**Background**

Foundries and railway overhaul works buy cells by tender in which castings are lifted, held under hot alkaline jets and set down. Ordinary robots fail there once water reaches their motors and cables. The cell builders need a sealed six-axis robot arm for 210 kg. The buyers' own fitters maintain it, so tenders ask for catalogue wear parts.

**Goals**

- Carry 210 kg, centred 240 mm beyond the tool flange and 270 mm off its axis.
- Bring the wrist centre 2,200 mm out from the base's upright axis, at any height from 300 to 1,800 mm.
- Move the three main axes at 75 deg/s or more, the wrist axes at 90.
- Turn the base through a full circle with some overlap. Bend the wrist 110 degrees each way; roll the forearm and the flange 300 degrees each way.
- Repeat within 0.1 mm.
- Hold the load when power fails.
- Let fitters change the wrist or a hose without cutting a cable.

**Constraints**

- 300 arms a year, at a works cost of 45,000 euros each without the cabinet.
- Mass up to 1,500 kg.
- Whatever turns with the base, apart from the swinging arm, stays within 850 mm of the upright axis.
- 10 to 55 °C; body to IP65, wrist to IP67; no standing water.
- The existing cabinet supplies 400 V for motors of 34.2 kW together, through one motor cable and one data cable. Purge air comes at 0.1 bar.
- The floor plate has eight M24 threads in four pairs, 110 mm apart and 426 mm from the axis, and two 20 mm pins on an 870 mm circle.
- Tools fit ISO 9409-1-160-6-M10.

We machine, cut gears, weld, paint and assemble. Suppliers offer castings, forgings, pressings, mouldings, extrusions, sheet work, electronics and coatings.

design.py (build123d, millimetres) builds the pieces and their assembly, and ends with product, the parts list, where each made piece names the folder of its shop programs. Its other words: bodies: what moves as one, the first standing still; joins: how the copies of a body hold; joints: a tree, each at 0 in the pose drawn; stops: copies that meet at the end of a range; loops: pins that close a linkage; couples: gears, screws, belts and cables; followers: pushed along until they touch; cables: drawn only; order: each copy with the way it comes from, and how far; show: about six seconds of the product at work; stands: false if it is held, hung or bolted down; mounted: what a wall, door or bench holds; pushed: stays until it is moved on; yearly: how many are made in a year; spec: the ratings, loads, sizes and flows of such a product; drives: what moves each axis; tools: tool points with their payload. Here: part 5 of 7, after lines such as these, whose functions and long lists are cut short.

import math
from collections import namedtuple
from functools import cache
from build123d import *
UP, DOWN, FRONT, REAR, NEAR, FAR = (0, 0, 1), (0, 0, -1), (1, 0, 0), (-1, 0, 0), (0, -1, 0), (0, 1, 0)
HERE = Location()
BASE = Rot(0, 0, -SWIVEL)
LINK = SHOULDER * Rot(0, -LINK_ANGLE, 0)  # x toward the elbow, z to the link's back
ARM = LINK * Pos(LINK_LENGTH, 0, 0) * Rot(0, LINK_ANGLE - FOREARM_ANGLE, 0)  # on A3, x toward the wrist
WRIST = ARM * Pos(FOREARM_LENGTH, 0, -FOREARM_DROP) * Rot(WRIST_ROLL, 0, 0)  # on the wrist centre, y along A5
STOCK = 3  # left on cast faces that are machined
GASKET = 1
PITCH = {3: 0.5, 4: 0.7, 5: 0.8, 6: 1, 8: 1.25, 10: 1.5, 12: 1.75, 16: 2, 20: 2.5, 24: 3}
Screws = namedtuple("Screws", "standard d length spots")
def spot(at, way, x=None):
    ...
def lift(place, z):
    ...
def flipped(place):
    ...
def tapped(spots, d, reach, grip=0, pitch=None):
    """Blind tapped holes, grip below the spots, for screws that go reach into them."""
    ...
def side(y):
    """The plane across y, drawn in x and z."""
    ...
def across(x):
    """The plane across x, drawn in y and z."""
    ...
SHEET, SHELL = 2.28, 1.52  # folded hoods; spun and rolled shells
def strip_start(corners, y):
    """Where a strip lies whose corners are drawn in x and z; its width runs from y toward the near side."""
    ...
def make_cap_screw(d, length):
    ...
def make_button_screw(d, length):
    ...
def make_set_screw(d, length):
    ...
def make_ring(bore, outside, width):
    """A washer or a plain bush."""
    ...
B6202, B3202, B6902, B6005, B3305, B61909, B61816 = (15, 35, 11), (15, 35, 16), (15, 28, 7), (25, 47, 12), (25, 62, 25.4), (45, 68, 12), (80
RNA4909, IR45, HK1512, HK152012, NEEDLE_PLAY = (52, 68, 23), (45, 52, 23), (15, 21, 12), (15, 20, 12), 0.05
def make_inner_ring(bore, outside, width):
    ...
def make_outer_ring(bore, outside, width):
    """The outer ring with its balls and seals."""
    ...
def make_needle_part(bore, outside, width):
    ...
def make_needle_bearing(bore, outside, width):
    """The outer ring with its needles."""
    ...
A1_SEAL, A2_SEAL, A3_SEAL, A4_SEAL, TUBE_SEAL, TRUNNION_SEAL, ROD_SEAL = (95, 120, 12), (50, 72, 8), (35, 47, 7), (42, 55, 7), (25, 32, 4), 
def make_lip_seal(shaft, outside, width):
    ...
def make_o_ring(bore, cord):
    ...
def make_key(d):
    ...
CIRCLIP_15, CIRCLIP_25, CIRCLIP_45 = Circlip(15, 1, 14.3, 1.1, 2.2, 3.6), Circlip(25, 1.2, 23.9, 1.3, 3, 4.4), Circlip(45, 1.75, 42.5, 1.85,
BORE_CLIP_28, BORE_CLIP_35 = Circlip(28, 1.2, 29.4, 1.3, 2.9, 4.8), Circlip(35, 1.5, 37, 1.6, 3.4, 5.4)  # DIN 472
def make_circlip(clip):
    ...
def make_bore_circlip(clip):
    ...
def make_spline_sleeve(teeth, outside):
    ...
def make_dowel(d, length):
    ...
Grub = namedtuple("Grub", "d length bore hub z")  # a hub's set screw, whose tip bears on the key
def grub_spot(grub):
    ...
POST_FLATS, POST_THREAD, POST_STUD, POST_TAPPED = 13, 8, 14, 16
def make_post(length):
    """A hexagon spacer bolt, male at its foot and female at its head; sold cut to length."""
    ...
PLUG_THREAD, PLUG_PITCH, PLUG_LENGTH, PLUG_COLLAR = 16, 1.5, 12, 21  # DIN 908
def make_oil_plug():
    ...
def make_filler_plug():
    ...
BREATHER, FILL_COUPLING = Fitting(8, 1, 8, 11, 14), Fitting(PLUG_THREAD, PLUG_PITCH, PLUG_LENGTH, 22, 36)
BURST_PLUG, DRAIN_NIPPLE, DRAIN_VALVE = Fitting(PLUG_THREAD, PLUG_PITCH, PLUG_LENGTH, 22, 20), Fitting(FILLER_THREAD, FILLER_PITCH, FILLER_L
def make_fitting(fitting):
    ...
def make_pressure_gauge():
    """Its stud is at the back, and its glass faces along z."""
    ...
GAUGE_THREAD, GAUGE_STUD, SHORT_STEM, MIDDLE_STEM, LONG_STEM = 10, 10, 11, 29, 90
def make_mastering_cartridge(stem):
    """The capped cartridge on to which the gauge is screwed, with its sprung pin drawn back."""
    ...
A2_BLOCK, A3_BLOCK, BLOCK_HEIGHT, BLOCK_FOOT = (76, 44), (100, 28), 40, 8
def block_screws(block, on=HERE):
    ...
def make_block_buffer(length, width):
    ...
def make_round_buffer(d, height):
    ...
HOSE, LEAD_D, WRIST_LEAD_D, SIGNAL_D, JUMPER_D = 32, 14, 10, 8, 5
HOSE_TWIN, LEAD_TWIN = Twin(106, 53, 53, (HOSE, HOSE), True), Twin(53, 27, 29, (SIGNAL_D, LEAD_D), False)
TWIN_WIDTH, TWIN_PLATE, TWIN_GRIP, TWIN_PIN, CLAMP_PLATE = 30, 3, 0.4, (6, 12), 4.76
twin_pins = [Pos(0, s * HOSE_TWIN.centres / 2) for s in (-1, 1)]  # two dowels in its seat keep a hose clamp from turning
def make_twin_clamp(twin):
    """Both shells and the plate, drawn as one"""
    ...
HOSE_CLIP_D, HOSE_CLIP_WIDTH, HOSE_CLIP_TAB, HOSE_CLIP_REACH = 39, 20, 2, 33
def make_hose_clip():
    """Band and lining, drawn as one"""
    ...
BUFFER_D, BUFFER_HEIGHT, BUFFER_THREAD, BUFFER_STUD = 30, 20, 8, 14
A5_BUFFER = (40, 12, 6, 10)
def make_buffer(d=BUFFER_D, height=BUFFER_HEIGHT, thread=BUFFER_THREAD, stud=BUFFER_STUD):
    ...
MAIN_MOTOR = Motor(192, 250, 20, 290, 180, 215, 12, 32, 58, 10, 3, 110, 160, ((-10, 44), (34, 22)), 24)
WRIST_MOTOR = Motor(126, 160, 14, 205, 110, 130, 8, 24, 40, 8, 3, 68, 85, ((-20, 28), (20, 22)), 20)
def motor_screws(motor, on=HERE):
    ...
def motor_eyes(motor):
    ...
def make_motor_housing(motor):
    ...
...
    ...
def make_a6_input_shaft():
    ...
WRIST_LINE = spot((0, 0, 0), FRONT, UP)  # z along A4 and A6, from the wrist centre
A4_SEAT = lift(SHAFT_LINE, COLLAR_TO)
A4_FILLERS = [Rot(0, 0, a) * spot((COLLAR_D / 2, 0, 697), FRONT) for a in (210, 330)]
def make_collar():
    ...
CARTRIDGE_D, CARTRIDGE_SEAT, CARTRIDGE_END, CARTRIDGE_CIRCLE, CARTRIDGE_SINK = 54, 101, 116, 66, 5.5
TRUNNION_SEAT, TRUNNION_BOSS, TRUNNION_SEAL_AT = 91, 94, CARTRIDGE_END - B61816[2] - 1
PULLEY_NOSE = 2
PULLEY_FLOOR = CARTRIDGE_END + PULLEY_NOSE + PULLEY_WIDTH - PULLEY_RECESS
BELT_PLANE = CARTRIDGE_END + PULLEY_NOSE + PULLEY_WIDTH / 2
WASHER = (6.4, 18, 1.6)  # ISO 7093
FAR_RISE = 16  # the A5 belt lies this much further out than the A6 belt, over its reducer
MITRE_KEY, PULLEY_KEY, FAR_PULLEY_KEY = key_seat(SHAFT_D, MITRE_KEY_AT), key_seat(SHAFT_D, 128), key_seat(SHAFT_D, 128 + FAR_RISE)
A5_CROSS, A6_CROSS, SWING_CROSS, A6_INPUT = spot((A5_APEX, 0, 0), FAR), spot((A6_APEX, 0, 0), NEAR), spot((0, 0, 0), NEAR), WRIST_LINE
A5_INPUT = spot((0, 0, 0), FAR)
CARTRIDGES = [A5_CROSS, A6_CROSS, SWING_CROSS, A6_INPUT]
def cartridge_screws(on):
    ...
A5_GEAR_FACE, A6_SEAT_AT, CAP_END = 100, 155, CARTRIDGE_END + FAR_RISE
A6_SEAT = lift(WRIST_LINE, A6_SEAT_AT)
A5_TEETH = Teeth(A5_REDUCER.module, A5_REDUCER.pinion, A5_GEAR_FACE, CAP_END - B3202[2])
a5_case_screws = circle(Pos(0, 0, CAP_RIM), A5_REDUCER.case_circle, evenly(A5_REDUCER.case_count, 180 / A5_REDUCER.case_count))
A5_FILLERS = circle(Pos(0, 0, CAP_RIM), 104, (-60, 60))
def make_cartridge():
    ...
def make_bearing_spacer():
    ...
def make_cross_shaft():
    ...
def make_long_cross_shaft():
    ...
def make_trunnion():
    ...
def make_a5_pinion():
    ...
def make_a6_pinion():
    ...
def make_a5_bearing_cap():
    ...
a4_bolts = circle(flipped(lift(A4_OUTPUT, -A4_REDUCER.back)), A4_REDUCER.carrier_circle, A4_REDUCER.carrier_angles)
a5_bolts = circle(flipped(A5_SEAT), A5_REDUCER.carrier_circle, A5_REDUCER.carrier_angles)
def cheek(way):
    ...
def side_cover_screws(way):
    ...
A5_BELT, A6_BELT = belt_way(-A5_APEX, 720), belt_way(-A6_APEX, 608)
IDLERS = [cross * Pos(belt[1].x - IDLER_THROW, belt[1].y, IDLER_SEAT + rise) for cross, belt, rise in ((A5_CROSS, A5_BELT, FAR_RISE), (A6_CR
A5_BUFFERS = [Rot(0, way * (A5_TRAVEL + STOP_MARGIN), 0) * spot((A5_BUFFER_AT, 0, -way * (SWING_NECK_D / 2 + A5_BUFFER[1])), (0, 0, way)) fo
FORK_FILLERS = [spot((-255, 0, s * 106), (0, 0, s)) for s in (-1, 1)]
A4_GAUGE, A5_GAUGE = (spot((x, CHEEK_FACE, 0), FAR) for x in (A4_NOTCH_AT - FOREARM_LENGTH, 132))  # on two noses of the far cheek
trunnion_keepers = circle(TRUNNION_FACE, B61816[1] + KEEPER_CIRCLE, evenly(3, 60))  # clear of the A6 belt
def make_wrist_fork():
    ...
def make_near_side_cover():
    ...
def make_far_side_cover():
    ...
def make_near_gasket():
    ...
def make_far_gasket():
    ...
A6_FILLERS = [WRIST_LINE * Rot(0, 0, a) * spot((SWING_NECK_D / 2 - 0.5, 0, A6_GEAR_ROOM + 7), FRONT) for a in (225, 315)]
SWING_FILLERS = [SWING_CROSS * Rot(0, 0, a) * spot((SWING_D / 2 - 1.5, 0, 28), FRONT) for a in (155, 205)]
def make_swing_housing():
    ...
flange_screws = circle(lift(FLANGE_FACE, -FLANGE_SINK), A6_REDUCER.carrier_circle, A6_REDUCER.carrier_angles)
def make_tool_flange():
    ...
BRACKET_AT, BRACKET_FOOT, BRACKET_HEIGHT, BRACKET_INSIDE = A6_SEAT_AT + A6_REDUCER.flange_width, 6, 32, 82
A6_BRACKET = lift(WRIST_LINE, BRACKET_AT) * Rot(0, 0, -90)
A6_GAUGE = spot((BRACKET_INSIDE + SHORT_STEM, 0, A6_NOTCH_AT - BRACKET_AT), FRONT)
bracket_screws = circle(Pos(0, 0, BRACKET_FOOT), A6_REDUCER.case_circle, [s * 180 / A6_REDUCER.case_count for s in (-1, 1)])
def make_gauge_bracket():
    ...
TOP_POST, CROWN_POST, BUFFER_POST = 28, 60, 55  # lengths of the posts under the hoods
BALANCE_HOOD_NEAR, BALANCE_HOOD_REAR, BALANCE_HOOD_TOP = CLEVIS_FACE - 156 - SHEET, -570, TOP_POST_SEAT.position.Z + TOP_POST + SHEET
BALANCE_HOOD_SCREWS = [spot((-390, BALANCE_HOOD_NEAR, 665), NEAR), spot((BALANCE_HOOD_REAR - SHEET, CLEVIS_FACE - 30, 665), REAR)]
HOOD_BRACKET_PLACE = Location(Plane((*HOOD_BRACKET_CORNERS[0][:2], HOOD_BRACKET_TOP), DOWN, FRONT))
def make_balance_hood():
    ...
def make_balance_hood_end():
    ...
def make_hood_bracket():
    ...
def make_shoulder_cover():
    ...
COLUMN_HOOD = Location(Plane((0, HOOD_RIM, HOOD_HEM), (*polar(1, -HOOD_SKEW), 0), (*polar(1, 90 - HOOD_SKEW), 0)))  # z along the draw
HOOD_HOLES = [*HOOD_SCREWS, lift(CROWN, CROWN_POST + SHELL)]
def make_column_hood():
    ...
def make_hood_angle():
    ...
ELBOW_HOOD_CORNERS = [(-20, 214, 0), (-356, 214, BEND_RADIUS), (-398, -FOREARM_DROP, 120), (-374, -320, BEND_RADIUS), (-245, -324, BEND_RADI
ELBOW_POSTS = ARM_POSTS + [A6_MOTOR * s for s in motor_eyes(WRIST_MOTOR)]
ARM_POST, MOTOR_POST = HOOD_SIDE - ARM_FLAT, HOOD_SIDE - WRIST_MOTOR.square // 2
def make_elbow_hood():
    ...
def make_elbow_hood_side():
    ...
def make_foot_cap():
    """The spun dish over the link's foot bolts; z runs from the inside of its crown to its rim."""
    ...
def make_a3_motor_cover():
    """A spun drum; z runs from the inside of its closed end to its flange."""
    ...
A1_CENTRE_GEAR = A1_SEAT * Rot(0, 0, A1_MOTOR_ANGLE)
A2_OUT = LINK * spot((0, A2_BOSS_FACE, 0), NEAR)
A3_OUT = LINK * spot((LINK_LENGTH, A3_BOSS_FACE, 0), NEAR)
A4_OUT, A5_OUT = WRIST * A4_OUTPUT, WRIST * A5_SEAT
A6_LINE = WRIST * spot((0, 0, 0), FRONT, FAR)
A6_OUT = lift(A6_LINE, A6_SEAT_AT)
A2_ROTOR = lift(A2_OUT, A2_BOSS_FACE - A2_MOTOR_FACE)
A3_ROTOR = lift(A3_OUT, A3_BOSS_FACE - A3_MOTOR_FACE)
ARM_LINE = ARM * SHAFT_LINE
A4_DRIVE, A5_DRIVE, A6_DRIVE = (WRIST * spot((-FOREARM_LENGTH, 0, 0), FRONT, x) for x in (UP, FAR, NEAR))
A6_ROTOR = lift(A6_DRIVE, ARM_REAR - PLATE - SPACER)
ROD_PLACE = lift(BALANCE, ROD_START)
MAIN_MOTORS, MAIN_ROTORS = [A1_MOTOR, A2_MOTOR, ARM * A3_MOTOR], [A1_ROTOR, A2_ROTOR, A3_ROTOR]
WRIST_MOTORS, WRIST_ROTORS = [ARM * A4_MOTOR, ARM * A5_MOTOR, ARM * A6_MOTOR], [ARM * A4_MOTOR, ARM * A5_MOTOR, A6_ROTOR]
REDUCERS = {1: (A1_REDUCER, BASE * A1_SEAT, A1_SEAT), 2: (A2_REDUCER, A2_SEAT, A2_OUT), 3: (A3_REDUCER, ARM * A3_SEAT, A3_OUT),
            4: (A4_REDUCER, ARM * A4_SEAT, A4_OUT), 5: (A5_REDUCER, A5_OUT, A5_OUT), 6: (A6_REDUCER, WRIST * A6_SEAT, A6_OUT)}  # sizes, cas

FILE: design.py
CROSS_SHAFTS = [WRIST * s for s in CARTRIDGES[:3]]
MITRE_SHAFTS, PULLEY_SHAFTS = [*CROSS_SHAFTS, A6_LINE], [*CROSS_SHAFTS, WRIST * A5_INPUT]
PULLEY_RISES = [FAR_RISE, 0, 0, FAR_RISE]
MITRE, A5_MITRE = (Grub(5, 5, SHAFT_D, 30, 36), MITRE_BACK, 21), (Grub(5, 5, TUBE_D, 40, 40), A5_MITRE_BACK, 33)  # hub, back face, nose
A5_LONG_MITRE, A6_LONG_MITRE = flipped(lift(A5_DRIVE, A5_CONE)), flipped(lift(A6_DRIVE, A6_CONE))
SHAFT_PULLEYS = {4: (A4_PULLEY_BORE, lift(A4_DRIVE, A4_PULLEY_AT)), 5: (TUBE_D, lift(A5_DRIVE, A5_PULLEY_AT))}  # bore, place
ROLLERS = [WRIST * s * Pos(IDLER_THROW, 0) * Rot(0, 0, groove_phase(belt, 1)) for s, belt in zip(IDLERS, (A5_BELT, A6_BELT))]
EYES = [BALANCE, flipped(lift(BALANCE, BALANCE_LENGTH))]
EYE_CENTRES = [spot(eye.position, NEAR) for eye in EYES]
KEYS = {"Key": (SHAFT_D, [*[s * MITRE_KEY.spot for s in MITRE_SHAFTS], *[lift(s, rise) * PULLEY_KEY.spot for s, rise in zip(PULLEY_SHAFTS, PULLEY_RISES)], *[A6_DRIVE * c.spot for c in (A6_SHAFT_CUTS[0], *A6_INPUT_CUTS)]]),
        "A5 shaft key": (TUBE_D, [A5_DRIVE * c.spot for c in (A5_SHAFT_CUTS[0], *A5_INPUT_CUTS)]), "A4 shaft key": (A4_PULLEY_BORE, [A4_DRIVE * A4_STUB_CUTS[0].spot])}
END_WASHERS = [*[lift(s, PULLEY_FLOOR + rise) for s, rise in zip(PULLEY_SHAFTS, PULLEY_RISES)], flipped(lift(A6_LINE, MITRE_TOE))]
SLIDES = [ARM * PLATE_FACE * s for s in plate_slides]
KEEPERS = [*[ARM * s for s in nose_keepers], *[ARM * PLATE_FACE * s for s in plate_keepers], *[ARM * s for s in bulkhead_keepers], *[WRIST * s for s in trunnion_keepers]]
SLIDE_WASHER, SHELF_WASHER = (8.4, 16, 1.6), (5.3, 10, 1)  # ISO 7089
SHELF_WASHERS = [lift(HARNESS_SHELF * s, GUARD) for s in entry_screws]
BEARINGS = {
    "Cartridge bearing": ("6202", B6202, [lift(WRIST * s, z) for s in CARTRIDGES for z in (MITRE_BACK, CARTRIDGE_END - B6202[2])]),
    "A5 pinion bearing": ("3202", B3202, [lift(WRIST * A5_INPUT, A5_TEETH.z1)]),
    "Trunnion bearing": ("61816", B61816, [lift(WRIST * SWING_CROSS, CARTRIDGE_END - B61816[2])]),
    "A4 front bearing": ("61909", B61909, [lift(ARM_LINE, FRONT_BEARING)]),
    "A5 rear bearing": ("6005", B6005, [lift(ARM_LINE, A5_REAR_BEARING)]),
    "A5 input bearing": ("3305", B3305, [lift(WRIST * WRIST_LINE, FORK_SEAT)]),
    "A6 input bearing": ("6902", B6902, [lift(A5_DRIVE, HEAD_BEARING)]),
}
SEALS = {"A1 tube seal": (A1_SEAL, lift(A1_CENTRE_GEAR, CENTRE_GEAR_TOP - A1_SEAL[2])), "A5 shaft seal": (TUBE_SEAL, lift(A4_DRIVE, DRIVE_TUBE_TO - SOCKET_LENGTH - 1 - TUBE_SEAL[2])),
         "A2 shaft seal": (A2_SEAL, flipped(lift(A2_PAD, -A2_SEAL_DEPTH))), "A3 shaft seal": (A3_SEAL, ARM * lift(A3_SEAT, -A3_SEAL_DEPTH)),
         "A4 shaft seal": (A4_SEAL, lift(ARM_LINE, A4_SEAL_AT)), "Trunnion seal": (TRUNNION_SEAL, flipped(lift(WRIST * SWING_CROSS, TRUNNION_SEAL_AT))),
         "Rod seal": (ROD_SEAL, flipped(lift(BALANCE, ROD_SEAL_AT + ROD_SEAL[2]))), "Rod wiper": (ROD_SEAL, lift(BALANCE, GLAND_END - ROD_SEAL[2]))}
POSTS = {"Top post": (TOP_POST, [TOP_POST_SEAT]), "Crown post": (CROWN_POST, [CROWN]), "Buffer post": (BUFFER_POST, [TRAY_POST]), "Cap post": (FOOT_CAP_HEIGHT, [LINK * FOOT_CAP]),
         "Foot post": (FOOT_POST, [LINK * FOOT_CAP * s for s in foot_posts]), "Arm post": (ARM_POST, [ARM * s for s in ELBOW_POSTS[:2]]), "Motor post": (MOTOR_POST, [ARM * s for s in ELBOW_POSTS[2:]])}
SOCKETS = {"Motor socket": MOTOR_SOCKET, "Data socket": DATA_SOCKET, "Purge air inlet": AIR_INLET}
HOSE_PANEL = lift(RESOLVER_BOX * box_entries[0], -BOX_WALL)
ARM_PANELS = [lift(ARM * s * Rot(0, MANIFOLD_DRAFT, 0), -MANIFOLD_WALL) for s in manifold_entries]
HOSE_ENDS = {"Arm power socket": (ARM_POWER_SOCKET, ARM_PANELS[0]), "Arm signal socket": (ARM_SIGNAL_SOCKET, ARM_PANELS[1]), "Hose socket": (HOSE_SOCKET, HOSE_PANEL)}
HOSE_PLUGS = [lift(panel, socket.panel + SOCKET_FLANGE) for socket, panel in HOSE_ENDS.values()]

BOX_FACE = BASE * CONNECTOR_BOX
BASE_CLAMPS = [face * Rot(0, 0, a) for face in (BOX_FACE, HARNESS_SHELF) for a in (0, 180)]
LEAD_CLAMPS = [motor * motor_eyes(MAIN_MOTOR)[1] * Rot(0, 0, 90) for motor in MAIN_MOTORS[:2]]  # on the lifting threads of the A1 and A2 motors
WRIST_GROMMETS, A3_GROMMET_PLACE = [lift(ARM * s, STOCK) for s in LEAD_HOLES], ARM * spot(A3_LEAD_HOLE.position, FAR, UP)
CLEVIS_PINS = [PIVOT_PIN, LINK * LINK_PIN]
BUFFERS = [LINK * APRON_BUFFER, lift(TRAY_POST, BUFFER_POST)]
TRAILER = BASE * lift(TRACK.spot, -TRACK_DEPTH)
TWIN_CLAMPS = [TRAY_CLAMP, LINK * FOOT_CLAMP]
CLAMP_DOWELS = [*[lift(clamp * s, -CLAMP_PLATE) for clamp in TWIN_CLAMPS for s in twin_pins], *[lift(s, -TWIN_PIN[1] / 2) for s in HARNESS_PINS]]
EARTHS = [*[BASE * s for s in EARTH_STUDS], TRAY_EARTH, LINK * LINK_EARTH]
FILLERS = [*[ARM * s for s in A3_FILLERS], *[ARM_LINE * s for s in A4_FILLERS], *[WRIST * A5_INPUT * s for s in A5_FILLERS], *[WRIST * s for s in A6_FILLERS + FORK_FILLERS + SWING_FILLERS],
           *[slide * s for slide in SLIDES for s in belt_holes]]
PLUGS = [*OIL_PLUGS, *[ARM * s for s in ARM_PLUGS]]
GAUGES = {"Long mastering cartridge": (LONG_STEM, COLUMN_GAUGES), "Mastering cartridge": (MIDDLE_STEM, [LINK * LINK_GAUGE, WRIST * A5_GAUGE]), "Short mastering cartridge": (SHORT_STEM, [WRIST * A4_GAUGE, WRIST * A6_BRACKET * A6_GAUGE])}
EARTH_WASHER, BONDED_SEAL = (8.4, 24, 2), (6.7, 11, 1)  # ISO 7093; for M6
CAP, BUTTON, GRUB = "ISO4762", "ISO7380", "ISO4026"


def on(frame, spots):
    return [frame * s for s in spots]


def post_heads(*names, sheet=SHEET):
    return [lift(s, POSTS[name][0] + sheet) for name in names for s in POSTS[name][1]]


SCREWS = {
    "Band screw": Screws(BUTTON, 6, 12, on(BASE, BAND_SCREWS)),
    "Earth screw": Screws(BUTTON, 8, 12, [lift(s, EARTH_WASHER[2]) for s in EARTHS]),
    "Connector box screw": Screws(CAP, 6, 16, on(lift(BOX_FACE, BONDED_SEAL[2]), box_feet)),
    "Entry frame screw": Screws(CAP, 5, 25, on(lift(BOX_FACE, BOX_WALL + ENTRY_FRAME[2]), entry_screws)),
    "Base clamp screw": Screws(CAP, 5, 30, [half * ENTRY_CLAMP_HEAD for half in BASE_CLAMPS]),
    "Harness bracket screw": Screws(CAP, 8, 20, [lift(s, GUARD) for s in HARNESS_THREADS]),
    "Shelf screw": Screws(CAP, 5, 16, [lift(s, SHELF_WASHER[2]) for s in SHELF_WASHERS]),
    "Hose clip screw": Screws(CAP, 8, 16, [lift(HOSE_CLIP, HOSE_CLIP_TAB)]),
    "Tray plug": Screws(GRUB, 12, 12, [h.spot for h in TRAY_THREADS]),
    "Connector lid screw": Screws(CAP, 5, 12, on(BASE * CONNECTOR_BOX, lid_screws)),
    "A1 case screw": Screws(CAP, 12, 60, case_screws(A1_REDUCER, BASE * A1_SEAT)),
    "A1 carrier screw": Screws(CAP, 16, 200, A1_BOLTS),
    "A2 case screw": Screws(CAP, 12, 60, case_screws(A2_REDUCER, A2_SEAT)),
    "A2 carrier screw": Screws(CAP, 16, 55, on(LINK, FOOT_BOLTS)),
    "A3 case screw": Screws(CAP, 12, 60, case_screws(A3_REDUCER, ARM * A3_SEAT)),
    "A3 carrier screw": Screws(CAP, 16, 55, on(LINK, HEAD_BOLTS)),
    "Main motor screw": Screws(CAP, 12, 40, [s for m in MAIN_MOTORS for s in motor_screws(MAIN_MOTOR, m)]),
    "Pinion set screw": Screws(GRUB, SET_SCREW, 6, [m * set_screw_spot(MAIN_MOTOR, PINION_SCREW_AT, 6) for m in MAIN_ROTORS]),
    "Guard screw": Screws(CAP, 8, 20, GUARD_SCREWS),
    "Buffer screw": Screws(CAP, 8, 20, [s for block, seats in ((A2_BLOCK, A2_BUFFERS), (A3_BLOCK, on(ARM, A3_BUFFERS))) for seat in seats for s in block_screws(block, seat)]),
    "Twin clamp screw": Screws(CAP, 8, 70, [lift(s, HOSE_TWIN.height + TWIN_PLATE) for s in TWIN_CLAMPS]),
    "Clamp plate screw": Screws(CAP, 8, 16, [TWIN_CLAMPS[1] * Pos(-FOOT_POST_SPAN, 0)]),
    "Lead clamp screw": Screws(CAP, 8, 40, [lift(s, LEAD_TWIN.height + TWIN_PLATE) for s in LEAD_CLAMPS]),
    "Resolver box screw": Screws(CAP, 6, 16, on(lift(RESOLVER_BOX, BONDED_SEAL[2]), box_feet)),
    "Resolver lid screw": Screws(CAP, 5, 12, on(RESOLVER_BOX, lid_screws)),
    "Board screw": Screws(CAP, 3, 6, [RESOLVER_BOX * lift(s, BOARD_RISE + BOARD) for s in board_posts]),
    "Pin screw": Screws(CAP, 6, 16, [s for p in CLEVIS_PINS for s in pin_screws(p)]),
    "End cap screw": Screws(CAP, 8, 40, on(BALANCE, cap_screws)),
    "Gland screw": Screws(CAP, 8, 40, on(BALANCE, gland_screws)),
    "Piston screw": Screws(CAP, 16, 35, [flipped(lift(ROD_PLACE, PISTON.bores[0][2]))]),
    "Clamp screw": Screws(CAP, 6, 25, [LINK * lift(s, CLAMP_FOOT) for s in CLAMP_SCREWS]),
    "Clamp cap screw": Screws(CAP, 5, 35, [LINK * HOSE_CLAMP * CLAMP_TOP]),
    "Foot cap screw": Screws(BUTTON, 8, 16, post_heads("Cap post", sheet=SHELL)),
    "Shoulder cover screw": Screws(BUTTON, 6, 12, on(LINK, COVER_SCREWS)),
    "Hood bracket screw": Screws(CAP, 8, 20, [lift(s, GUARD) for s in HORN_THREADS]),
    "Balance hood screw": Screws(BUTTON, 8, 12, BALANCE_HOOD_SCREWS + post_heads("Top post")),
    "Hood angle screw": Screws(CAP, 8, 20, [lift(s, GUARD) for s in HOOD_FEET]),
    "Column hood screw": Screws(BUTTON, 8, 12, HOOD_HOLES),
    "Elbow hood screw": Screws(BUTTON, 8, 16, post_heads("Arm post", "Motor post")),
    "Motor cover screw": Screws(BUTTON, 6, 12, on(ARM, drum_screws)),
    "Manifold screw": Screws(CAP, 6, 16, on(ARM, manifold_screws)),
    "Sleeve screw": Screws(BUTTON, 5, 10, on(ARM, sleeve_screws)),
    "Motor plate screw": Screws(CAP, 6, 25, on(ARM * PLATE_FACE, plate_screws)),
    "Slide screw": Screws(CAP, 8, 35, [slide * lift(s, SLIDE_WASHER[2]) for slide in SLIDES for s in slide_screws]),
    "Keeper screw": Screws(BUTTON, 5, 10, [lift(s, KEEPER[2]) for s in KEEPERS]),
    "Wrist motor screw": Screws(CAP, 8, 25, [s for m in WRIST_MOTORS[:2] for s in motor_screws(WRIST_MOTOR, m)]),
    "A6 motor screw": Screws(CAP, 8, 110, motor_screws(WRIST_MOTOR, WRIST_MOTORS[2])),
    "Hub set screw": Screws(GRUB, SET_SCREW, 8, [m * set_screw_spot(WRIST_MOTOR, HUB_SCREW_AT, 8) for m in WRIST_ROTORS]),
    "Pulley set screw": Screws(GRUB, SET_SCREW, 8, [place * grub_spot(pulley_grub(bore)) for bore, place in SHAFT_PULLEYS.values()]),
    "Gear set screw": Screws(GRUB, 5, 5, [*[s * grub_spot(MITRE[0]) for s in [*MITRE_SHAFTS, A6_LONG_MITRE]], A5_LONG_MITRE * grub_spot(A5_MITRE[0])]),
    "Idler screw": Screws(CAP, 6, 35, [WRIST * lift(s, IDLER_HEIGHT) for s in IDLERS]),
    "Wrist screw": Screws(CAP, 10, 45, [ARM_LINE * lift(s, WRIST_WASHER[2]) for s in wrist_bolts]),
    "A4 case screw": Screws(CAP, 8, 30, case_screws(A4_REDUCER, ARM * A4_SEAT)),
    "A4 carrier screw": Screws(CAP, 10, 90, on(WRIST, a4_bolts)),
    "A5 case screw": Screws(CAP, 8, 55, on(WRIST * A5_INPUT, a5_case_screws)),
    "A5 carrier screw": Screws(CAP, 12, 80, on(WRIST, a5_bolts)),
    "A6 case screw": Screws(CAP, 8, 35, on(WRIST, [s for s in case_screws(A6_REDUCER, A6_SEAT) if s.position.Y < BRACKET_INSIDE])),
    "Bracket screw": Screws(CAP, 8, 40, on(WRIST * A6_BRACKET, bracket_screws)),
    "Flange screw": Screws(CAP, 10, 40, on(A6_LINE, flange_screws)),
    "Cartridge screw": Screws(CAP, 5, 20, [s for c in (A5_CROSS, A6_CROSS, A6_INPUT) for s in cartridge_screws(WRIST * c)]),
    "Trunnion screw": Screws(CAP, 5, 30, cartridge_screws(WRIST * SWING_CROSS)),
    "End screw": Screws(BUTTON, 6, 10, [lift(s, WASHER[2]) for s in END_WASHERS]),
    "Near cover screw": Screws(CAP, 5, 20, on(WRIST, side_cover_screws(-1))),
    "Far cover screw": Screws(CAP, 5, 35, on(WRIST, side_cover_screws(1))),
}


def screws(name):
    standard, d, length, spots = SCREWS[name]
    return on_each(spots, {CAP: make_cap_screw, BUTTON: make_button_screw, GRUB: make_set_screw}[standard](d, length))


def on_each(places, piece):
    return [place * piece for place in places]


def inner_rings(name):
    return on_each(BEARINGS[name][2], make_inner_ring(*BEARINGS[name][1]))


def outer_rings(name):
    return on_each(BEARINGS[name][2], make_outer_ring(*BEARINGS[name][1]))


def seal(name):
    return SEALS[name][1] * make_lip_seal(*SEALS[name][0])


def posts(name):
    return on_each(POSTS[name][1], make_post(POSTS[name][0]))


def keys(name):
    return on_each(KEYS[name][1], make_key(KEYS[name][0]))


def gauges(name):
    return on_each(GAUGES[name][1], make_mastering_cartridge(GAUGES[name][0]))


def case(axis):
    return REDUCERS[axis][1] * make_reducer_case(REDUCERS[axis][0])


def carrier(axis):
    return REDUCERS[axis][2] * make_reducer_carrier(REDUCERS[axis][0])


def case_o_ring(axis):
    r, place, _ = REDUCERS[axis]
    return lift(place, o_ring_height(r)) * make_case_o_ring(r)


if __name__ == "__main__":
    assembly = Compound(children=[
        BASE * make_base(),  # Base-1
        BASE * flipped(A1_SEAT) * make_base_band(),  # Base band-1
        *screws("Band screw"),  # Band screw
        *on_each(EARTHS, make_ring(*EARTH_WASHER)),  # Earth washer
        *screws("Earth screw"),  # Earth screw
        BASE * CONNECTOR_BOX * make_connector_box(),  # Connector box-1
        lift(BOX_FACE, BOX_WALL) * make_cable_entry_frame(),  # Cable entry frame-1
        *screws("Entry frame screw"),  # Entry frame screw
        *on_each(BASE_CLAMPS, make_base_clamp_half()),  # Base clamp half
        *screws("Base clamp screw"),  # Base clamp screw
        *on_each([lift(box, BOX_HEIGHT) for box in (BASE * CONNECTOR_BOX, RESOLVER_BOX)], make_box_gasket()),  # Box gasket
        BASE * lift(CONNECTOR_BOX, LID_SEAT) * make_connector_lid(),  # Connector lid-1
        socket_place(MOTOR_SOCKET) * make_socket(MOTOR_SOCKET),  # Motor socket-1
        socket_place(MOTOR_SOCKET) * make_socket_nut(MOTOR_SOCKET),  # Motor socket nut-1
        socket_place(DATA_SOCKET) * make_socket(DATA_SOCKET),  # Data socket-1
        socket_place(DATA_SOCKET) * make_socket_nut(DATA_SOCKET),  # Data socket nut-1
        socket_place(AIR_INLET) * make_socket(AIR_INLET),  # Purge air inlet-1
        socket_place(AIR_INLET) * make_socket_nut(AIR_INLET),  # Purge air inlet nut-1
        *screws("Connector box screw"),  # Connector box screw
        *screws("Connector lid screw"),  # Connector lid screw
        case(1),  # A1 reducer case-1
        carrier(1),  # A1 reducer carrier-1
        A1_CENTRE_GEAR * make_centre_gear(),  # A1 centre gear-1
        seal("A1 tube seal"),  # A1 tube seal-1
        case_o_ring(1),  # A1 O-ring-1
        Pos(0, 0, A1_FACE - O_RING_DEPTH / 2) * make_o_ring(A1_FACE_RING - O_RING_CORD, O_RING_CORD),  # A1 face O-ring-1
        BASE * A1_SEAT * A1_OUTLET * make_fitting(DRAIN_NIPPLE),  # Drain nipple-1
        BASE * DRAIN_PAD * make_fitting(DRAIN_VALVE),  # Drain valve-1
        TRAILER * make_trailing_stop(),  # Trailing stop-1
        *on_each([BASE * lift(s, -TRACK_DEPTH) for s in A1_BUFFERS], make_round_buffer(A1_BUFFER_D, TRACK_DEPTH)),  # A1 buffer
        *screws("A1 case screw"),  # A1 case screw
        *screws("A1 carrier screw"),  # A1 carrier screw
        HERE * make_column(),  # Column-1
        HERE * make_cable_tube(),  # Cable tube-1
        *on_each(EDGE_GUARDS, make_edge_guard()),  # Edge guard
        HARNESS_SHELF * make_harness_bracket(),  # Harness bracket-1
        *screws("Harness bracket screw"),  # Harness bracket screw
        *on_each(SHELF_WASHERS, make_ring(*SHELF_WASHER)),  # Shelf washer
        *screws("Shelf screw"),  # Shelf screw
        HOSE_CLIP * make_hose_clip(),  # Hose clip-1
        *screws("Hose clip screw"),  # Hose clip screw
        *screws("Tray plug"),  # Tray plug
        *on_each(LEAD_CLAMPS, make_twin_clamp(LEAD_TWIN)),  # Lead clamp
        *screws("Lead clamp screw"),  # Lead clamp screw
        lift(TWIN_CLAMPS[1], -CLAMP_PLATE) * make_clamp_plate(),  # Clamp plate-1
        *screws("Clamp plate screw"),  # Clamp plate screw
        *on_each(CLAMP_DOWELS, make_dowel(*TWIN_PIN)),  # Clamp dowel
        *on_each(TWIN_CLAMPS, make_twin_clamp(HOSE_TWIN)),  # Twin clamp
        *screws("Twin clamp screw"),  # Twin clamp screw
        *on_each(MAIN_MOTORS, make_motor_housing(MAIN_MOTOR)),  # Main motor
        *on_each(MAIN_ROTORS, make_motor_shaft(MAIN_MOTOR)),  # Main motor shaft
        *screws("Main motor screw"),  # Main motor screw
        A1_ROTOR * make_a1_pinion(),  # A1 pinion-1
        A2_ROTOR * make_a2_pinion(),  # A2 pinion-1
        A3_ROTOR * make_a3_pinion(),  # A3 pinion-1
        *screws("Pinion set screw"),  # Pinion set screw
        case(2),  # A2 reducer case-1
        carrier(2),  # A2 reducer carrier-1
        *crank_gears(A2_REDUCER, A2_OUT),  # A2 crank gear
        case_o_ring(2),  # A2 O-ring-1
        *screws("A2 case screw"),  # A2 case screw
        *screws("A2 carrier screw"),  # A2 carrier screw
        seal("A2 shaft seal"),  # A2 shaft seal-1
        *on_each(PLUGS, make_oil_plug()),  # Screw plug
        *on_each(FILLERS, make_filler_plug()),  # Filler plug
        *on_each(BUFFERS, make_buffer()),  # Buffer
        *on_each(A2_BUFFERS, make_block_buffer(*A2_BLOCK)),  # A2 buffer
        *on_each(on(ARM, A3_BUFFERS), make_block_buffer(*A3_BLOCK)),  # A3 buffer
        *screws("Buffer screw"),  # Buffer screw
        Location(side(GUARD_FACE)) * make_stop_guard(),  # Stop guard-1
        *screws("Guard screw"),  # Guard screw

        RESOLVER_BOX * make_resolver_box(),  # Resolver box-1
        lift(RESOLVER_BOX, LID_SEAT) * make_resolver_lid(),  # Resolver lid-1
        BOARD_PLACE * make_resolver_board(),  # Resolver board-1
        *on_each(on(RESOLVER_BOX, board_posts), make_board_post()),  # Board post
        *on_each(on(RESOLVER_BOX, box_entries[1:]), make_gland()),  # Cable gland
        *on_each(on(RESOLVER_BOX, box_feet) + on(BOX_FACE, box_feet), make_ring(*BONDED_SEAL)),  # Bonded seal
        *screws("Resolver box screw"),  # Resolver box screw
        *screws("Resolver lid screw"),  # Resolver lid screw
        *screws("Board screw"),  # Board screw
        LINK * make_link(),  # Link-1
        LINK * HOSE_CLAMP * make_hose_clamp(),  # Hose clamp-1
        LINK * HOSE_CLAMP * make_hose_clamp_cap(),  # Hose clamp cap-1
        *screws("Clamp screw"),  # Clamp screw
        *screws("Clamp cap screw"),  # Clamp cap screw
        *gauges("Long mastering cartridge"),  # Long mastering cartridge
        *gauges("Mastering cartridge"),  # Mastering cartridge
        *gauges("Short mastering cartridge"),  # Short mastering cartridge
        BALANCE * make_barrel(),  # Barrel-1
        BALANCE * make_end_cap(),  # End cap-1
        BALANCE * make_rod_gland(),  # Rod gland-1
        ROD_PLACE * make_piston(),  # Piston-1
        ROD_PLACE * make_piston_rod(),  # Piston rod-1
        *on_each(EYES, make_rod_eye()),  # Rod eye
        *on_each(EYE_CENTRES, make_bearing_ball()),  # Eye bearing inner
        *on_each(EYE_CENTRES, make_bearing_race()),  # Eye bearing outer
        *on_each(EYES, make_eye_stud()),  # Eye stud
        *on_each([lift(eye, EYE_FACE) for eye in EYES], make_lock_nut()),  # Lock nut
        *on_each(on(BALANCE, ports[:2]), make_accumulator()),  # Accumulator
        BALANCE * ports[2] * make_fitting(FILL_COUPLING),  # Fill coupling-1
        BALANCE * ports[3] * make_pressure_gauge(),  # Pressure gauge-1
        BALANCE * ports[4] * make_fitting(BURST_PLUG),  # Burst plug-1
        BALANCE * VENT * make_fitting(BREATHER),  # Breather-1
        lift(BALANCE, GLAND_GROOVE.middle) * make_o_ring(GLAND_GROOVE.d, O_RING_CORD),  # Gland O-ring-1
        lift(ROD_PLACE, ROD_GROOVE.middle) * make_o_ring(ROD_GROOVE.d, O_RING_CORD),  # Rod O-ring-1
        lift(ROD_PLACE, SEAL_GROOVE.middle) * make_piston_seal(),  # Piston seal-1
        *[guide_band(groove) for groove in BAND_GROOVES],  # Guide band
        lift(BALANCE, GLAND_NOSE) * make_ring(*ROD_BUSH),  # Rod bush-1
        seal("Rod seal"),  # Rod seal-1
        seal("Rod wiper"),  # Rod wiper-1
        *on_each(CLEVIS_PINS, make_clevis_pin()),  # Clevis pin
        *screws("End cap screw"),  # End cap screw
        *screws("Gland screw"),  # Gland screw
        *screws("Piston screw"),  # Piston screw
        *screws("Pin screw"),  # Pin screw
        case(3),  # A3 reducer case-1
        carrier(3),  # A3 reducer carrier-1
        *crank_gears(A3_REDUCER, A3_OUT),  # A3 crank gear
        case_o_ring(3),  # A3 O-ring-1
        *screws("A3 case screw"),  # A3 case screw
        *screws("A3 carrier screw"),  # A3 carrier screw
        seal("A3 shaft seal"),  # A3 shaft seal-1
        ARM * make_forearm(),  # Forearm-1
        ARM * make_harness_manifold(),  # Harness manifold-1
        lift(ARM, MANIFOLD_PAD) * make_manifold_gasket(),  # Manifold gasket-1
        HOSE_PANEL * make_socket(HOSE_SOCKET),  # Hose socket-1
        HOSE_PANEL * make_socket_nut(HOSE_SOCKET),  # Hose socket nut-1
        ARM_PANELS[0] * make_socket(ARM_POWER_SOCKET),  # Arm power socket-1
        ARM_PANELS[0] * make_socket_nut(ARM_POWER_SOCKET),  # Arm power socket nut-1
        ARM_PANELS[1] * make_socket(ARM_SIGNAL_SOCKET),  # Arm signal socket-1
        ARM_PANELS[1] * make_socket_nut(ARM_SIGNAL_SOCKET),  # Arm signal socket nut-1
        HOSE_PLUGS[0] * make_hose_plug(ARM_POWER_SOCKET.d),  # Power hose plug-1
        *on_each(HOSE_PLUGS[1:], make_hose_plug(HOSE_SOCKET.d)),  # Signal hose plug
        ARM_LINE * make_guard_tube(),  # Guard tube-1
        *on_each(on(ARM, LEAD_EYES), make_lead_bush()),  # Lead bush
        *on_each([lift(ARM * s, -MANIFOLD_GRIP) for s in manifold_screws], make_ring(*MANIFOLD_SLEEVE)),  # Manifold sleeve
        *on_each(WRIST_GROMMETS, make_grommet(WRIST_GROMMET)),  # Wrist lead grommet
        A3_GROMMET_PLACE * make_grommet(A3_GROMMET),  # A3 lead grommet-1
        *screws("Manifold screw"),  # Manifold screw
        *on_each([ARM_LINE, ARM_LINE * Rot(0, 0, 180)], make_sleeve_half()),  # Sleeve half
        *screws("Sleeve screw"),  # Sleeve screw
        ARM * PLATE_FACE * make_motor_plate(),  # Motor plate-1
        *on_each([ARM * PLATE_FACE * lift(s, -PLATE - DOWEL[1] / 2) for s in plate_dowels], make_dowel(*DOWEL)),  # Plate dowel
        *on_each(SLIDES, make_motor_slide()),  # Motor slide
        *on_each([slide * s for slide in SLIDES for s in slide_screws], make_ring(*SLIDE_WASHER)),  # Slide washer
        *screws("Slide screw"),  # Slide screw
        *on_each(KEEPERS, make_ring(*KEEPER)),  # Keeper washer
        *screws("Keeper screw"),  # Keeper screw
        ARM * A6_MOTOR * make_motor_spacer(),  # Motor spacer-1
        *on_each(WRIST_MOTORS, make_motor_housing(WRIST_MOTOR)),  # Wrist motor
        *on_each(WRIST_ROTORS, make_motor_shaft(WRIST_MOTOR)),  # Wrist motor shaft
        *screws("Motor plate screw"),  # Motor plate screw
        *screws("Wrist motor screw"),  # Wrist motor screw
        *screws("A6 motor screw"),  # A6 motor screw
        *screws("Hub set screw"),  # Hub set screw
        ARM * A4_MOTOR * make_motor_pulley(A4_RIM),  # A4 motor pulley-1
        ARM * A5_MOTOR * make_motor_pulley(A5_RIM),  # A5 motor pulley-1
        A6_ROTOR * make_coupling(),  # Coupling-1
        SHAFT_PULLEYS[4][1] * make_pulley(SHAFT_PULLEYS[4][0]),  # A4 shaft pulley-1
        SHAFT_PULLEYS[5][1] * make_pulley(SHAFT_PULLEYS[5][0]),  # A5 shaft pulley-1
        *screws("Pulley set screw"),  # Pulley set screw
        *on_each([ARM_LINE * Pos(x, 0, z + PULLEY_WIDTH / 2) for x, z in ((-MOTOR_PITCH, A4_PULLEY_AT), (0, A5_PULLEY_AT))], make_belt(MOTOR_BELT)),  # Motor belt
        A4_DRIVE * make_a4_stub(),  # A4 stub-1
        A4_DRIVE * make_a4_tube(),  # A4 tube-1
        A4_DRIVE * make_a4_pinion(),  # A4 pinion-1
        A5_DRIVE * make_a5_shaft(),  # A5 shaft-1
        A6_DRIVE * make_a6_shaft(),  # A6 shaft-1
        A5_DRIVE * make_a5_shaft_tip(),  # A5 shaft tip-1
        A6_DRIVE * make_a6_shaft_tip(),  # A6 shaft tip-1
        A5_DRIVE * make_a5_input_shaft(),  # A5 input shaft-1
        A6_DRIVE * make_a6_input_shaft(),  # A6 input shaft-1
        A5_DRIVE * make_spline_sleeve(A5_SLEEVE, A5_SLEEVE_D),  # A5 spline sleeve-1
        A6_DRIVE * make_spline_sleeve(A6_SLEEVE, A6_SLEEVE_D),  # A6 spline sleeve-1
        lift(A5_LONG_MITRE, A5_MITRE_BACK) * make_ring(TUBE_D + 0.1, 35, SHIM),  # A5 gear shim-1
        lift(A6_LONG_MITRE, MITRE_BACK) * make_ring(SHAFT_D + 0.1, 21, SHIM),  # A6 gear shim-1
        *on_each([lift(A4_DRIVE, z) for z in (BULKHEAD - CIRCLIP_45.thickness, SEAL_CARRIER_FROM)], make_circlip(CIRCLIP_45)),  # A4 circlip
        *on_each([lift(A5_DRIVE, z) for z in (INPUT_BEARING - CIRCLIP_25.thickness, A5_REAR_BEARING + B6005[2], A5_REAR_BEARING - CIRCLIP_25.thickness)], make_circlip(CIRCLIP_25)),  # A5 circlip
        *on_each([lift(A6_DRIVE, z) for z in (A6_CONE - MITRE_TOE, HEAD_BEARING - CIRCLIP_15.thickness)], make_circlip(CIRCLIP_15)),  # A6 circlip
        lift(A5_DRIVE, HEAD_BEARING_END) * make_bore_circlip(BORE_CLIP_28),  # A6 bearing circlip-1
        lift(WRIST * A5_INPUT, A5_TEETH.z1 - BORE_CLIP_35.thickness) * make_bore_circlip(BORE_CLIP_35),  # A5 bearing circlip-1
        *keys("Key"),  # Key
        *keys("A5 shaft key"),  # A5 shaft key
        *keys("A4 shaft key"),  # A4 shaft key
        lift(A4_DRIVE, BULKHEAD) * make_needle_part(*IR45),  # A4 rear bearing inner-1
        lift(ARM_LINE, BULKHEAD) * make_needle_bearing(*RNA4909),  # A4 rear bearing outer-1
        *inner_rings("A4 front bearing"),  # A4 front bearing inner
        *outer_rings("A4 front bearing"),  # A4 front bearing outer
        *inner_rings("A5 rear bearing"),  # A5 rear bearing inner
        *outer_rings("A5 rear bearing"),  # A5 rear bearing outer
        *inner_rings("A5 input bearing"),  # A5 input bearing inner
        *outer_rings("A5 input bearing"),  # A5 input bearing outer
        *inner_rings("A6 input bearing"),  # A6 input bearing inner
        *outer_rings("A6 input bearing"),  # A6 input bearing outer
        lift(WRIST * WRIST_LINE, NOSE_WALL) * make_needle_bearing(*HK1512),  # A6 nose bearing-1
        lift(A5_DRIVE, A6_JOURNAL) * make_needle_bearing(*HK152012),  # A6 shaft bearing-1
        ARM_LINE * make_seal_carrier(),  # Seal carrier-1
        lift(ARM_LINE, CARRIER_GROOVE.middle) * make_o_ring(CARRIER_GROOVE.d, O_RING_CORD),  # Carrier O-ring-1
        seal("A4 shaft seal"),  # A4 shaft seal-1
        seal("A5 shaft seal"),  # A5 shaft seal-1
        ARM_LINE * make_collar(),  # Collar-1
        *on_each(on(ARM_LINE, wrist_bolts), make_ring(*WRIST_WASHER)),  # Wrist washer
        *screws("Wrist screw"),  # Wrist screw
        case(4),  # A4 reducer case-1
        carrier(4),  # A4 reducer carrier-1
        *crank_gears(A4_REDUCER, A4_OUT),  # A4 crank gear
        case_o_ring(4),  # A4 O-ring-1
        *screws("A4 case screw"),  # A4 case screw
        *screws("A4 carrier screw"),  # A4 carrier screw
        WRIST * make_wrist_fork(),  # Wrist fork-1
        *on_each(on(WRIST, A5_BUFFERS), make_buffer(*A5_BUFFER)),  # A5 buffer
        *on_each(on(WRIST, (A5_CROSS, A6_CROSS, A6_INPUT)), make_cartridge()),  # Cartridge
        WRIST * SWING_CROSS * make_trunnion(),  # Trunnion-1
        seal("Trunnion seal"),  # Trunnion seal-1
        *screws("Trunnion screw"),  # Trunnion screw
        *on_each(MITRE_SHAFTS, make_bearing_spacer()),  # Bearing spacer
        *screws("Cartridge screw"),  # Cartridge screw
        CROSS_SHAFTS[0] * make_long_cross_shaft(),  # Long cross shaft-1
        *on_each(CROSS_SHAFTS[1:], make_cross_shaft()),  # Cross shaft
        WRIST * A5_INPUT * make_a5_pinion(),  # A5 pinion-1
        A6_LINE * make_a6_pinion(),  # A6 pinion-1
        WRIST * A5_INPUT * make_a5_bearing_cap(),  # A5 bearing cap-1
        *inner_rings("Cartridge bearing"),  # Cartridge bearing inner
        *outer_rings("Cartridge bearing"),  # Cartridge bearing outer
        *inner_rings("A5 pinion bearing"),  # A5 pinion bearing inner
        *outer_rings("A5 pinion bearing"),  # A5 pinion bearing outer
        *inner_rings("Trunnion bearing"),  # Trunnion bearing inner
        *outer_rings("Trunnion bearing"),  # Trunnion bearing outer
        *on_each(CROSS_SHAFTS, make_mitre_gear(*MITRE, RIGHT_HAND)),  # Right mitre gear
        *on_each([A6_LINE, A6_LONG_MITRE], make_mitre_gear(*MITRE, LEFT_HAND)),  # Left mitre gear
        A5_LONG_MITRE * make_mitre_gear(*A5_MITRE, LEFT_HAND),  # A5 shaft mitre gear-1
        *screws("Gear set screw"),  # Gear set screw
        lift(PULLEY_SHAFTS[0], CARTRIDGE_END) * make_pulley(SHAFT_D, PULLEY_NOSE + FAR_RISE),  # Long wrist pulley-1
        lift(PULLEY_SHAFTS[1], CARTRIDGE_END) * make_pulley(SHAFT_D, PULLEY_NOSE),  # Wrist pulley-1
        *on_each([lift(PULLEY_SHAFTS[2], CARTRIDGE_END), lift(PULLEY_SHAFTS[3], CAP_END)], make_pulley(SHAFT_D, PULLEY_NOSE, (0,), groove_phase(A6_BELT, 2))),  # Driven pulley
        *on_each(on(WRIST, IDLERS), make_idler_hub()),  # Idler hub
        *on_each(ROLLERS, make_idler_roller()),  # Idler roller
        *screws("Idler screw"),  # Idler screw
        *on_each(END_WASHERS, make_ring(*WASHER)),  # End washer
        *screws("End screw"),  # End screw
        WRIST * lift(A5_CROSS, BELT_PLANE + FAR_RISE) * make_belt(A5_BELT),  # A5 belt-1
        WRIST * lift(A6_CROSS, BELT_PLANE) * make_belt(A6_BELT),  # A6 belt-1
        WRIST * cheek(-1) * make_near_gasket(),  # Near gasket-1
        WRIST * cheek(1) * make_far_gasket(),  # Far gasket-1
        WRIST * lift(cheek(-1), GASKET) * make_near_side_cover(),  # Near side cover-1
        WRIST * lift(cheek(1), GASKET) * make_far_side_cover(),  # Far side cover-1
        *screws("Near cover screw"),  # Near cover screw
        *screws("Far cover screw"),  # Far cover screw
        case(5),  # A5 reducer case-1
        carrier(5),  # A5 reducer carrier-1
        *crank_gears(A5_REDUCER, A5_OUT),  # A5 crank gear
        case_o_ring(5),  # A5 O-ring-1
        *screws("A5 case screw"),  # A5 case screw
        *screws("A5 carrier screw"),  # A5 carrier screw
        WRIST * make_swing_housing(),  # Swing housing-1
        case(6),  # A6 reducer case-1
        carrier(6),  # A6 reducer carrier-1
        *crank_gears(A6_REDUCER, A6_OUT),  # A6 crank gear
        case_o_ring(6),  # A6 O-ring-1
        *screws("A6 case screw"),  # A6 case screw
        WRIST * A6_BRACKET * make_gauge_bracket(),  # Gauge bracket-1
        *screws("Bracket screw"),  # Bracket screw
        A6_LINE * make_tool_flange(),  # Tool flange-1
        *screws("Flange screw"),  # Flange screw
        HOOD_BRACKET_PLACE * make_hood_bracket(),  # Hood bracket-1
        *screws("Hood bracket screw"),  # Hood bracket screw
        *posts("Top post"),  # Top post
        *posts("Crown post"),  # Crown post
        *posts("Buffer post"),  # Buffer post
        *posts("Cap post"),  # Cap post
        *posts("Foot post"),  # Foot post
        LINK * flipped(lift(FOOT_CAP, FOOT_CAP_HEIGHT)) * make_foot_cap(),  # Foot cap-1
        *screws("Foot cap screw"),  # Foot cap screw
        *posts("Arm post"),  # Arm post
        *posts("Motor post"),  # Motor post
        Location(side(BALANCE_HOOD_NEAR + SHEET)) * make_balance_hood(),  # Balance hood-1
        Location(across(BALANCE_HOOD_REAR - SHEET)) * make_balance_hood_end(),  # Balance hood end-1
        Pos(0, 0, TRAY_RIM) * make_hood_angle(),  # Hood angle-1
        *screws("Hood angle screw"),  # Hood angle screw
        COLUMN_HOOD * make_column_hood(),  # Column hood-1
        LINK * Location(side(COVER_FACE)) * make_shoulder_cover(),  # Shoulder cover-1
        ARM * strip_start(ELBOW_HOOD_CORNERS, HOOD_SIDE) * make_elbow_hood(),  # Elbow hood-1
        *on_each([ARM * Location(side(y)) for y in (-HOOD_SIDE, HOOD_SIDE + SHEET)], make_elbow_hood_side()),  # Elbow hood side
        ARM * flipped(lift(A3_PAD, DRUM_DEPTH)) * make_a3_motor_cover(),  # A3 motor cover-1
        *screws("Balance hood screw"),  # Balance hood screw
        *screws("Column hood screw"),  # Column hood screw
        *screws("Shoulder cover screw"),  # Shoulder cover screw
        *screws("Elbow hood screw"),  # Elbow hood screw
        *screws("Motor cover screw"),  # Motor cover screw
    ])


# ================================================================ product
IRON, LIGHT_ALLOY, ALUMINIUM, STAINLESS, STEEL, GEAR_STEEL, SHAFT_STEEL = "ductile iron", "aluminium A356", "aluminium 6061-T6", "stainless steel 304", "steel C45", "case-hardening steel 16MnCr5", "alloy steel 42CrMo4"
SILVER, BRUSHED, BRIGHT, BLACK = "#a9a5a1 paint", "stainless steel", "chrome", "black plastic"
MADE = {
    (IRON, SILVER): ["Base", "Column", "Link", "Wrist fork", "Swing housing"],
    (LIGHT_ALLOY, SILVER): ["Forearm", "Near side cover", "Far side cover", "Connector box", "Resolver box"],
    (STAINLESS, SILVER): ["Foot cap"],
    (ALUMINIUM, "aluminium"): ["Motor plate", "Motor slide", "Motor spacer", "Hose clamp", "Hose clamp cap", "Base clamp half", "Seal carrier", "Guard tube"],
    (STAINLESS, BRUSHED): ["Connector lid", "Resolver lid", "Stop guard", "Balance hood", "Balance hood end", "Hood bracket", "Column hood", "Hood angle", "Shoulder cover", "Elbow hood", "Elbow hood side", "A3 motor cover", "Clamp plate", "Harness bracket"],
    (STAINLESS, BRIGHT): ["Base band", "Sleeve half", "Collar", "Tool flange", "Gauge bracket"],
    (STEEL, "steel"): ["Cable tube", "Coupling", "A4 stub", "A4 tube", "A5 shaft", "Cartridge", "Trunnion", "Bearing spacer", "Cross shaft", "Long cross shaft", "A5 bearing cap"],
    (STEEL, "blackened steel"): ["Barrel", "End cap", "Rod eye"],
    (STEEL, "zinc steel"): ["Trailing stop"],
    (IRON, "steel"): ["Piston"],
    (IRON, "blackened steel"): ["Rod gland"],
    (SHAFT_STEEL, BRIGHT): ["Piston rod", "Clevis pin"],
    (SHAFT_STEEL, "steel"): ["A6 shaft", "A5 shaft tip", "A6 shaft tip", "A5 input shaft", "A6 input shaft"],
    (GEAR_STEEL, "steel"): [f"A{axis} pinion" for axis in range(1, 7)],
    ("rubber FKM", "black rubber"): ["Near gasket", "Far gasket", "Box gasket"],
    ("foam", "black rubber"): ["Manifold gasket"],
    ("PA6-GF30", BLACK): ["Harness manifold"],
    ("FR4", "green plastic"): ["Resolver board"],
}
REDUCER_KG = {1: (39, 104, 11), 2: (22, 40, 1.1), 3: (16, 33, 1.1), 4: (4, 9, 0.2), 5: (4.2, 8.6, 0.15), 6: (2.3, 6.5, 0.15)}  # case, carrier, each gear
# N m rated and peak, degrees a second. Rated is the reducer's rating or the motor's torque times the ratio, less 15% in the reducer and 3% in each belt or mitre pair, whichever is lower.
RATINGS = {1: (4800, 12000, 86), 2: (4900, 12250, 84), 3: (4400, 11000, 84), 4: (1330, 3400, 100), 5: (1160, 3100, 110), 6: (690, 1700, 184)}


def xyz(v):
    return [round(c, 4) + 0 for c in v]


def thread(male, d, z0, z1, pitch=None, place=HERE):
    return {"male": male, "d": d, "pitch": pitch or PITCH[d], "from": xyz(lift(place, z0).position), "to": xyz(lift(place, z1).position)}


def bought(name, grams, finish="steel", material="steel", threads=()):
    return {"bought": name, "grams": grams, "finish": finish, "material": material, **({"threads": list(threads)} if threads else {})}


def rubber(name, grams):
    return bought(name, grams, "black rubber", "rubber FKM")


def tapped_holes(holes):
    return [thread(False, h.d, 0, -h.thread, h.pitch, h.spot) for h in holes]

def reducer_pieces(axis):
    r, (case_kg, carrier_kg, gear_kg) = REDUCERS[axis][0], REDUCER_KG[axis]
    name = f"cycloidal reducer {r.flange} with main bearings and output seal, {overall_ratio(r):.4g} to 1, {RATINGS[axis][0]} N m"
    return {f"A{axis} reducer case": bought(name, 1000 * case_kg, "blackened steel" if axis == 6 else "steel", threads=[] if r.gears else tapped_holes(A1_OUTLET_HOLE)),
            f"A{axis} reducer carrier": bought(name, 1000 * carrier_kg, threads=tapped_holes(carrier_threads(r))),
            f"A{axis} crank gear" if r.gears else "A1 centre gear": bought(name, 1000 * gear_kg),
            f"A{axis} O-ring": rubber(f"O-ring FKM {r.body - 2 * O_RING_DEPTH:.0f} x {O_RING_CORD}", round(r.body / 25))}


def motor_pieces(title, motor, name, kg, shaft_kg):
    return {title: bought(name, 1000 * kg, "black paint", threads=tapped_holes(tapped(motor_eyes(motor), POST_THREAD, POST_STUD))), f"{title} shaft": bought(name, 1000 * shaft_kg)}


def bearing_pieces(title):
    number, (bore, outside, width), _ = BEARINGS[title]
    grams = 0.004 * (outside**2 - bore**2) * width
    if number in ("6202", "6902"):
        return {f"{title} {ring}": {"bought": f"BEARING {number}"} for ring in ("inner", "outer")}
    clearance = " C3" if number in ("6005", "61909") else ""  # their fits take up 12 micrometres of the 13 to 28 and 18 to 36 that they are made with
    return {f"{title} {ring}": bought(f"sealed ball bearing {number}-2RS{clearance}, {bore} x {outside} x {width}", round(share * grams)) for ring, share in (("inner", 0.3), ("outer", 0.7))}


def socket_pieces(title, name, grams):
    socket = SOCKETS.get(title) or HOSE_ENDS[title][0]
    d, barrel = socket.d, [thread(True, socket.d + SOCKET_BARREL, socket.height, socket.panel + SOCKET_FLANGE, 1.5)] if title in HOSE_ENDS else []
    return {title: bought(name, grams, "aluminium", "aluminium", [thread(True, d, socket.panel, -socket.tail, 1.5), *barrel]), f"{title} nut": bought(f"panel nut M{d} x 1.5, brass", d // 2, "brass", "brass", [thread(False, d, 0, -SOCKET_NUT, 1.5)])}


def plug_piece(name, grams, socket):
    return bought(f"conduit plug for a {HOSE} hose, {name}, keyed, IP67, with strain relief", grams, "aluminium", "aluminium", [thread(False, socket.d + SOCKET_BARREL, 0, PLUG_NUT + 1, 1.5)])


def circlip_piece(clip, grams):
    kind = "shaft circlip DIN 471" if clip.groove < clip.size else "bore circlip DIN 472"
    return bought(f"{kind} {clip.size} x {clip.thickness}, groove {clip.groove} x {clip.groove_width}", grams, "blackened steel", "spring steel")


def fitting_piece(name, grams, fitting, finish="steel", material="steel"):
    return bought(name, grams, finish, material, [thread(True, fitting.thread, 0, -fitting.stud, fitting.pitch)])


def polyurethane(name, grams, threads=()):
    return bought(f"{name}, polyurethane", grams, "black rubber", "rubber PUR", threads)


PULLEY = f"timing pulley HTD {PULLEY_TEETH}-8M-{BELT_WIDTH}"
MITRE_GEAR = f"hardened and ground spiral mitre gear, module {MITRE_MODULE}, {MITRE_TEETH} teeth, {MITRE_SPIRAL} degrees"
HUB_THREAD = tapped_holes(set_screw_hole(WRIST_MOTOR, HUB_D, HUB_SCREW_AT))
PIECES = {
    **{name: {"folder": name.lower().replace(" ", "_"), "material": material, "finish": finish} for (material, finish), names in MADE.items() for name in names},
    **{name: {"bought": f"{s.standard} M{s.d}x{s.length}", "finish": BRUSHED if s.standard == BUTTON or name.endswith("cover screw") else "blackened steel"} for name, s in SCREWS.items()},
    **{name: piece for axis in REDUCERS for name, piece in reducer_pieces(axis).items()},
    **{name: piece for title in BEARINGS for name, piece in bearing_pieces(title).items()},
    **motor_pieces("Main motor", MAIN_MOTOR, "servomotor 400 V 8.6 kW, 27 N m and 18 A at 3050 rpm, peak 80 N m and 54 A, with 24 V brake of 48 N m and resolver", 25, 7),
    **motor_pieces("Wrist motor", WRIST_MOTOR, "servomotor 400 V 2.8 kW, 9 N m and 6 A at 3050 rpm, peak 28 N m and 18 A, with 24 V brake of 12 N m and resolver", 8.5, 2),
    **socket_pieces("Motor socket", "panel socket, 36 poles in a clip-in crimp module for each motor, 600 V 70 A, with leading earth, keyed", 520),
    **socket_pieces("Data socket", "panel socket M23, 17 poles, keyed", 70),
    **socket_pieces("Hose socket", "panel socket M32 for a conduit plug, 32 signal poles, 60 V 2 A, keyed, with air passage", 60),
    **socket_pieces("Arm signal socket", "panel socket M32 for a conduit plug, 32 signal poles, 60 V 2 A, keyed, with air passage", 60),
    **socket_pieces("Arm power socket", "panel socket M40 for a conduit plug, 24 crimp poles, 600 V, 4 of 70 A and 20 of 20 A, with leading earth, keyed", 110),
    "Power hose plug": plug_piece("24 crimp poles, 600 V, 4 of 70 A and 20 of 20 A", 150, ARM_POWER_SOCKET),
    "Signal hose plug": plug_piece("32 signal poles, with air passage", 85, HOSE_SOCKET),
    "Cable entry frame": bought("split cable entry frame {} x {} with gasket and five slit inserts, IP66".format(*ENTRY_FRAME), 110, BLACK, "PA66-GF30"),
    "Lead bush": polyurethane(f"snap-in edge protection bush {LEAD_EYE_D}", 12),
    "Lead clamp": bought(f"twin clamp DIN 3015-3 for {LEAD_D} and {SIGNAL_D}, with cover plate", 55, BLACK, "PP"),
    "Hose clip": bought(f"rubber-lined clip DIN 3016-1, {HOSE} x {HOSE_CLIP_WIDTH}, stainless", 38, BRUSHED, "stainless steel"),
    "Clamp dowel": {"bought": "ISO2338 {}x{}".format(*TWIN_PIN)},
    "A4 rear bearing outer": bought("sealed needle bearing RNA4909-2RS, {} x {} x {}".format(*RNA4909), 200),
    "A4 rear bearing inner": bought("hardened inner ring IR {} x {} x {} C3".format(*IR45), 93),
    "A6 nose bearing": bought("drawn cup needle bearing HK1512, {} x {} x {}".format(*HK1512), 11),
    "A6 shaft bearing": bought("drawn cup needle bearing HK152012, {} x {} x {}".format(*HK152012), 8),
    "Carrier O-ring": rubber(f"O-ring FKM {CARRIER_GROOVE.d:.0f} x {O_RING_CORD}", 3),
    **socket_pieces("Purge air inlet", "bulkhead push-in fitting for 8 mm tube", 20),
    **{name: rubber(f"rotary shaft seal FKM {d} x {outside} x {width}", outside // 4) for name, ((d, outside, width), _) in SEALS.items() if not name.startswith("Rod")},
    "Rod seal": polyurethane("rod U-ring {} x {} x {}, 400 bar".format(*ROD_SEAL), 5),
    "Rod wiper": polyurethane("rod wiper in a steel case {} x {} x {}".format(*ROD_SEAL), 10),
    "Piston seal": polyurethane(f"piston seal with energiser {BARREL_BORE} x {SEAL_GROOVE.d} x {SEAL_GROOVE.width}, 400 bar", 5),
    "Guide band": {**bought("guide tape 9.5 x 1.5, bronze-filled PTFE, cut to length", 9, "bronze", "PTFE"), "flexible": True},
    "Rod bush": bought(f"bronze bush {ROD_D} x {ROD_BUSH[1]} x {ROD_BUSH[2]}", 135, "bronze", "bronze"),
    **{name: bought(f"hexagon spacer bolt M8 x {length}, stainless", length + 2, BRUSHED, "stainless steel", [thread(True, POST_THREAD, 0, -POST_STUD), thread(False, POST_THREAD, length, length - POST_TAPPED)]) for name, (length, _) in POSTS.items()},
    "Board post": bought(f"hexagon spacer bolt M3 x {BOARD_RISE}, brass", 2, "brass", "brass", [thread(True, 3, 0, -BOX_WALL), thread(False, 3, BOARD_RISE, 2)]),
    "Cable gland": bought("cable gland M16 x 1.5 with strain relief", 18, "brass", "brass", [thread(True, 16, 0, -BOX_WALL, 1.5)]),
    "Wrist lead grommet": rubber(f"slit two-hole grommet {WRIST_GROMMET.d}", 15),
    "A3 lead grommet": rubber(f"slit two-hole grommet {A3_GROMMET.d}", 35),
    "Manifold sleeve": bought("spacer sleeve {} x {} x {}".format(*MANIFOLD_SLEEVE), 1, "brass", "brass"),
    "Earth washer": bought("washer ISO 7093 M8, brass", 7, "brass", "brass"),
    "End washer": bought("washer ISO 7093 M6", 3),
    "Screw plug": bought("screw plug DIN 908 M16 x 1.5, magnetic, with seal", 24, threads=[thread(True, PLUG_THREAD, 0, -PLUG_LENGTH, PLUG_PITCH)]),
    **{name: bought(f"mastering cartridge M10 with cap and sprung pin, stem {stem}", 26 + stem // 3, BRUSHED, threads=[thread(True, GAUGE_THREAD, 0, 1 - GAUGE_STUD)]) for name, (stem, _) in GAUGES.items()},
    "A1 buffer": polyurethane(f"round buffer {A1_BUFFER_D} x {TRACK_DEPTH}", 95),
    **{name: polyurethane("block buffer on a steel plate {} x {} x {}".format(*block, BLOCK_HEIGHT), 280) for name, block in (("A2 buffer", A2_BLOCK), ("A3 buffer", A3_BLOCK))},
    "A5 buffer": polyurethane("buffer {} x {} with M{} stud".format(*A5_BUFFER), 35, [thread(True, A5_BUFFER[2], 0, -A5_BUFFER[3])]),
    "Twin clamp": bought(f"twin hose clamp DIN 3015-3 for {HOSE}, with cover plate and two locating holes", 150, BLACK, "PP"),
    "Edge guard": polyurethane(f"edge protection bush {CABLE_TUBE.bores[0][0]}", 33),
    "Buffer": bought("buffer 30 x 20 with M8 stud", 30, "black rubber", "rubber NBR", [thread(True, BUFFER_THREAD, 0, -BUFFER_STUD)]),
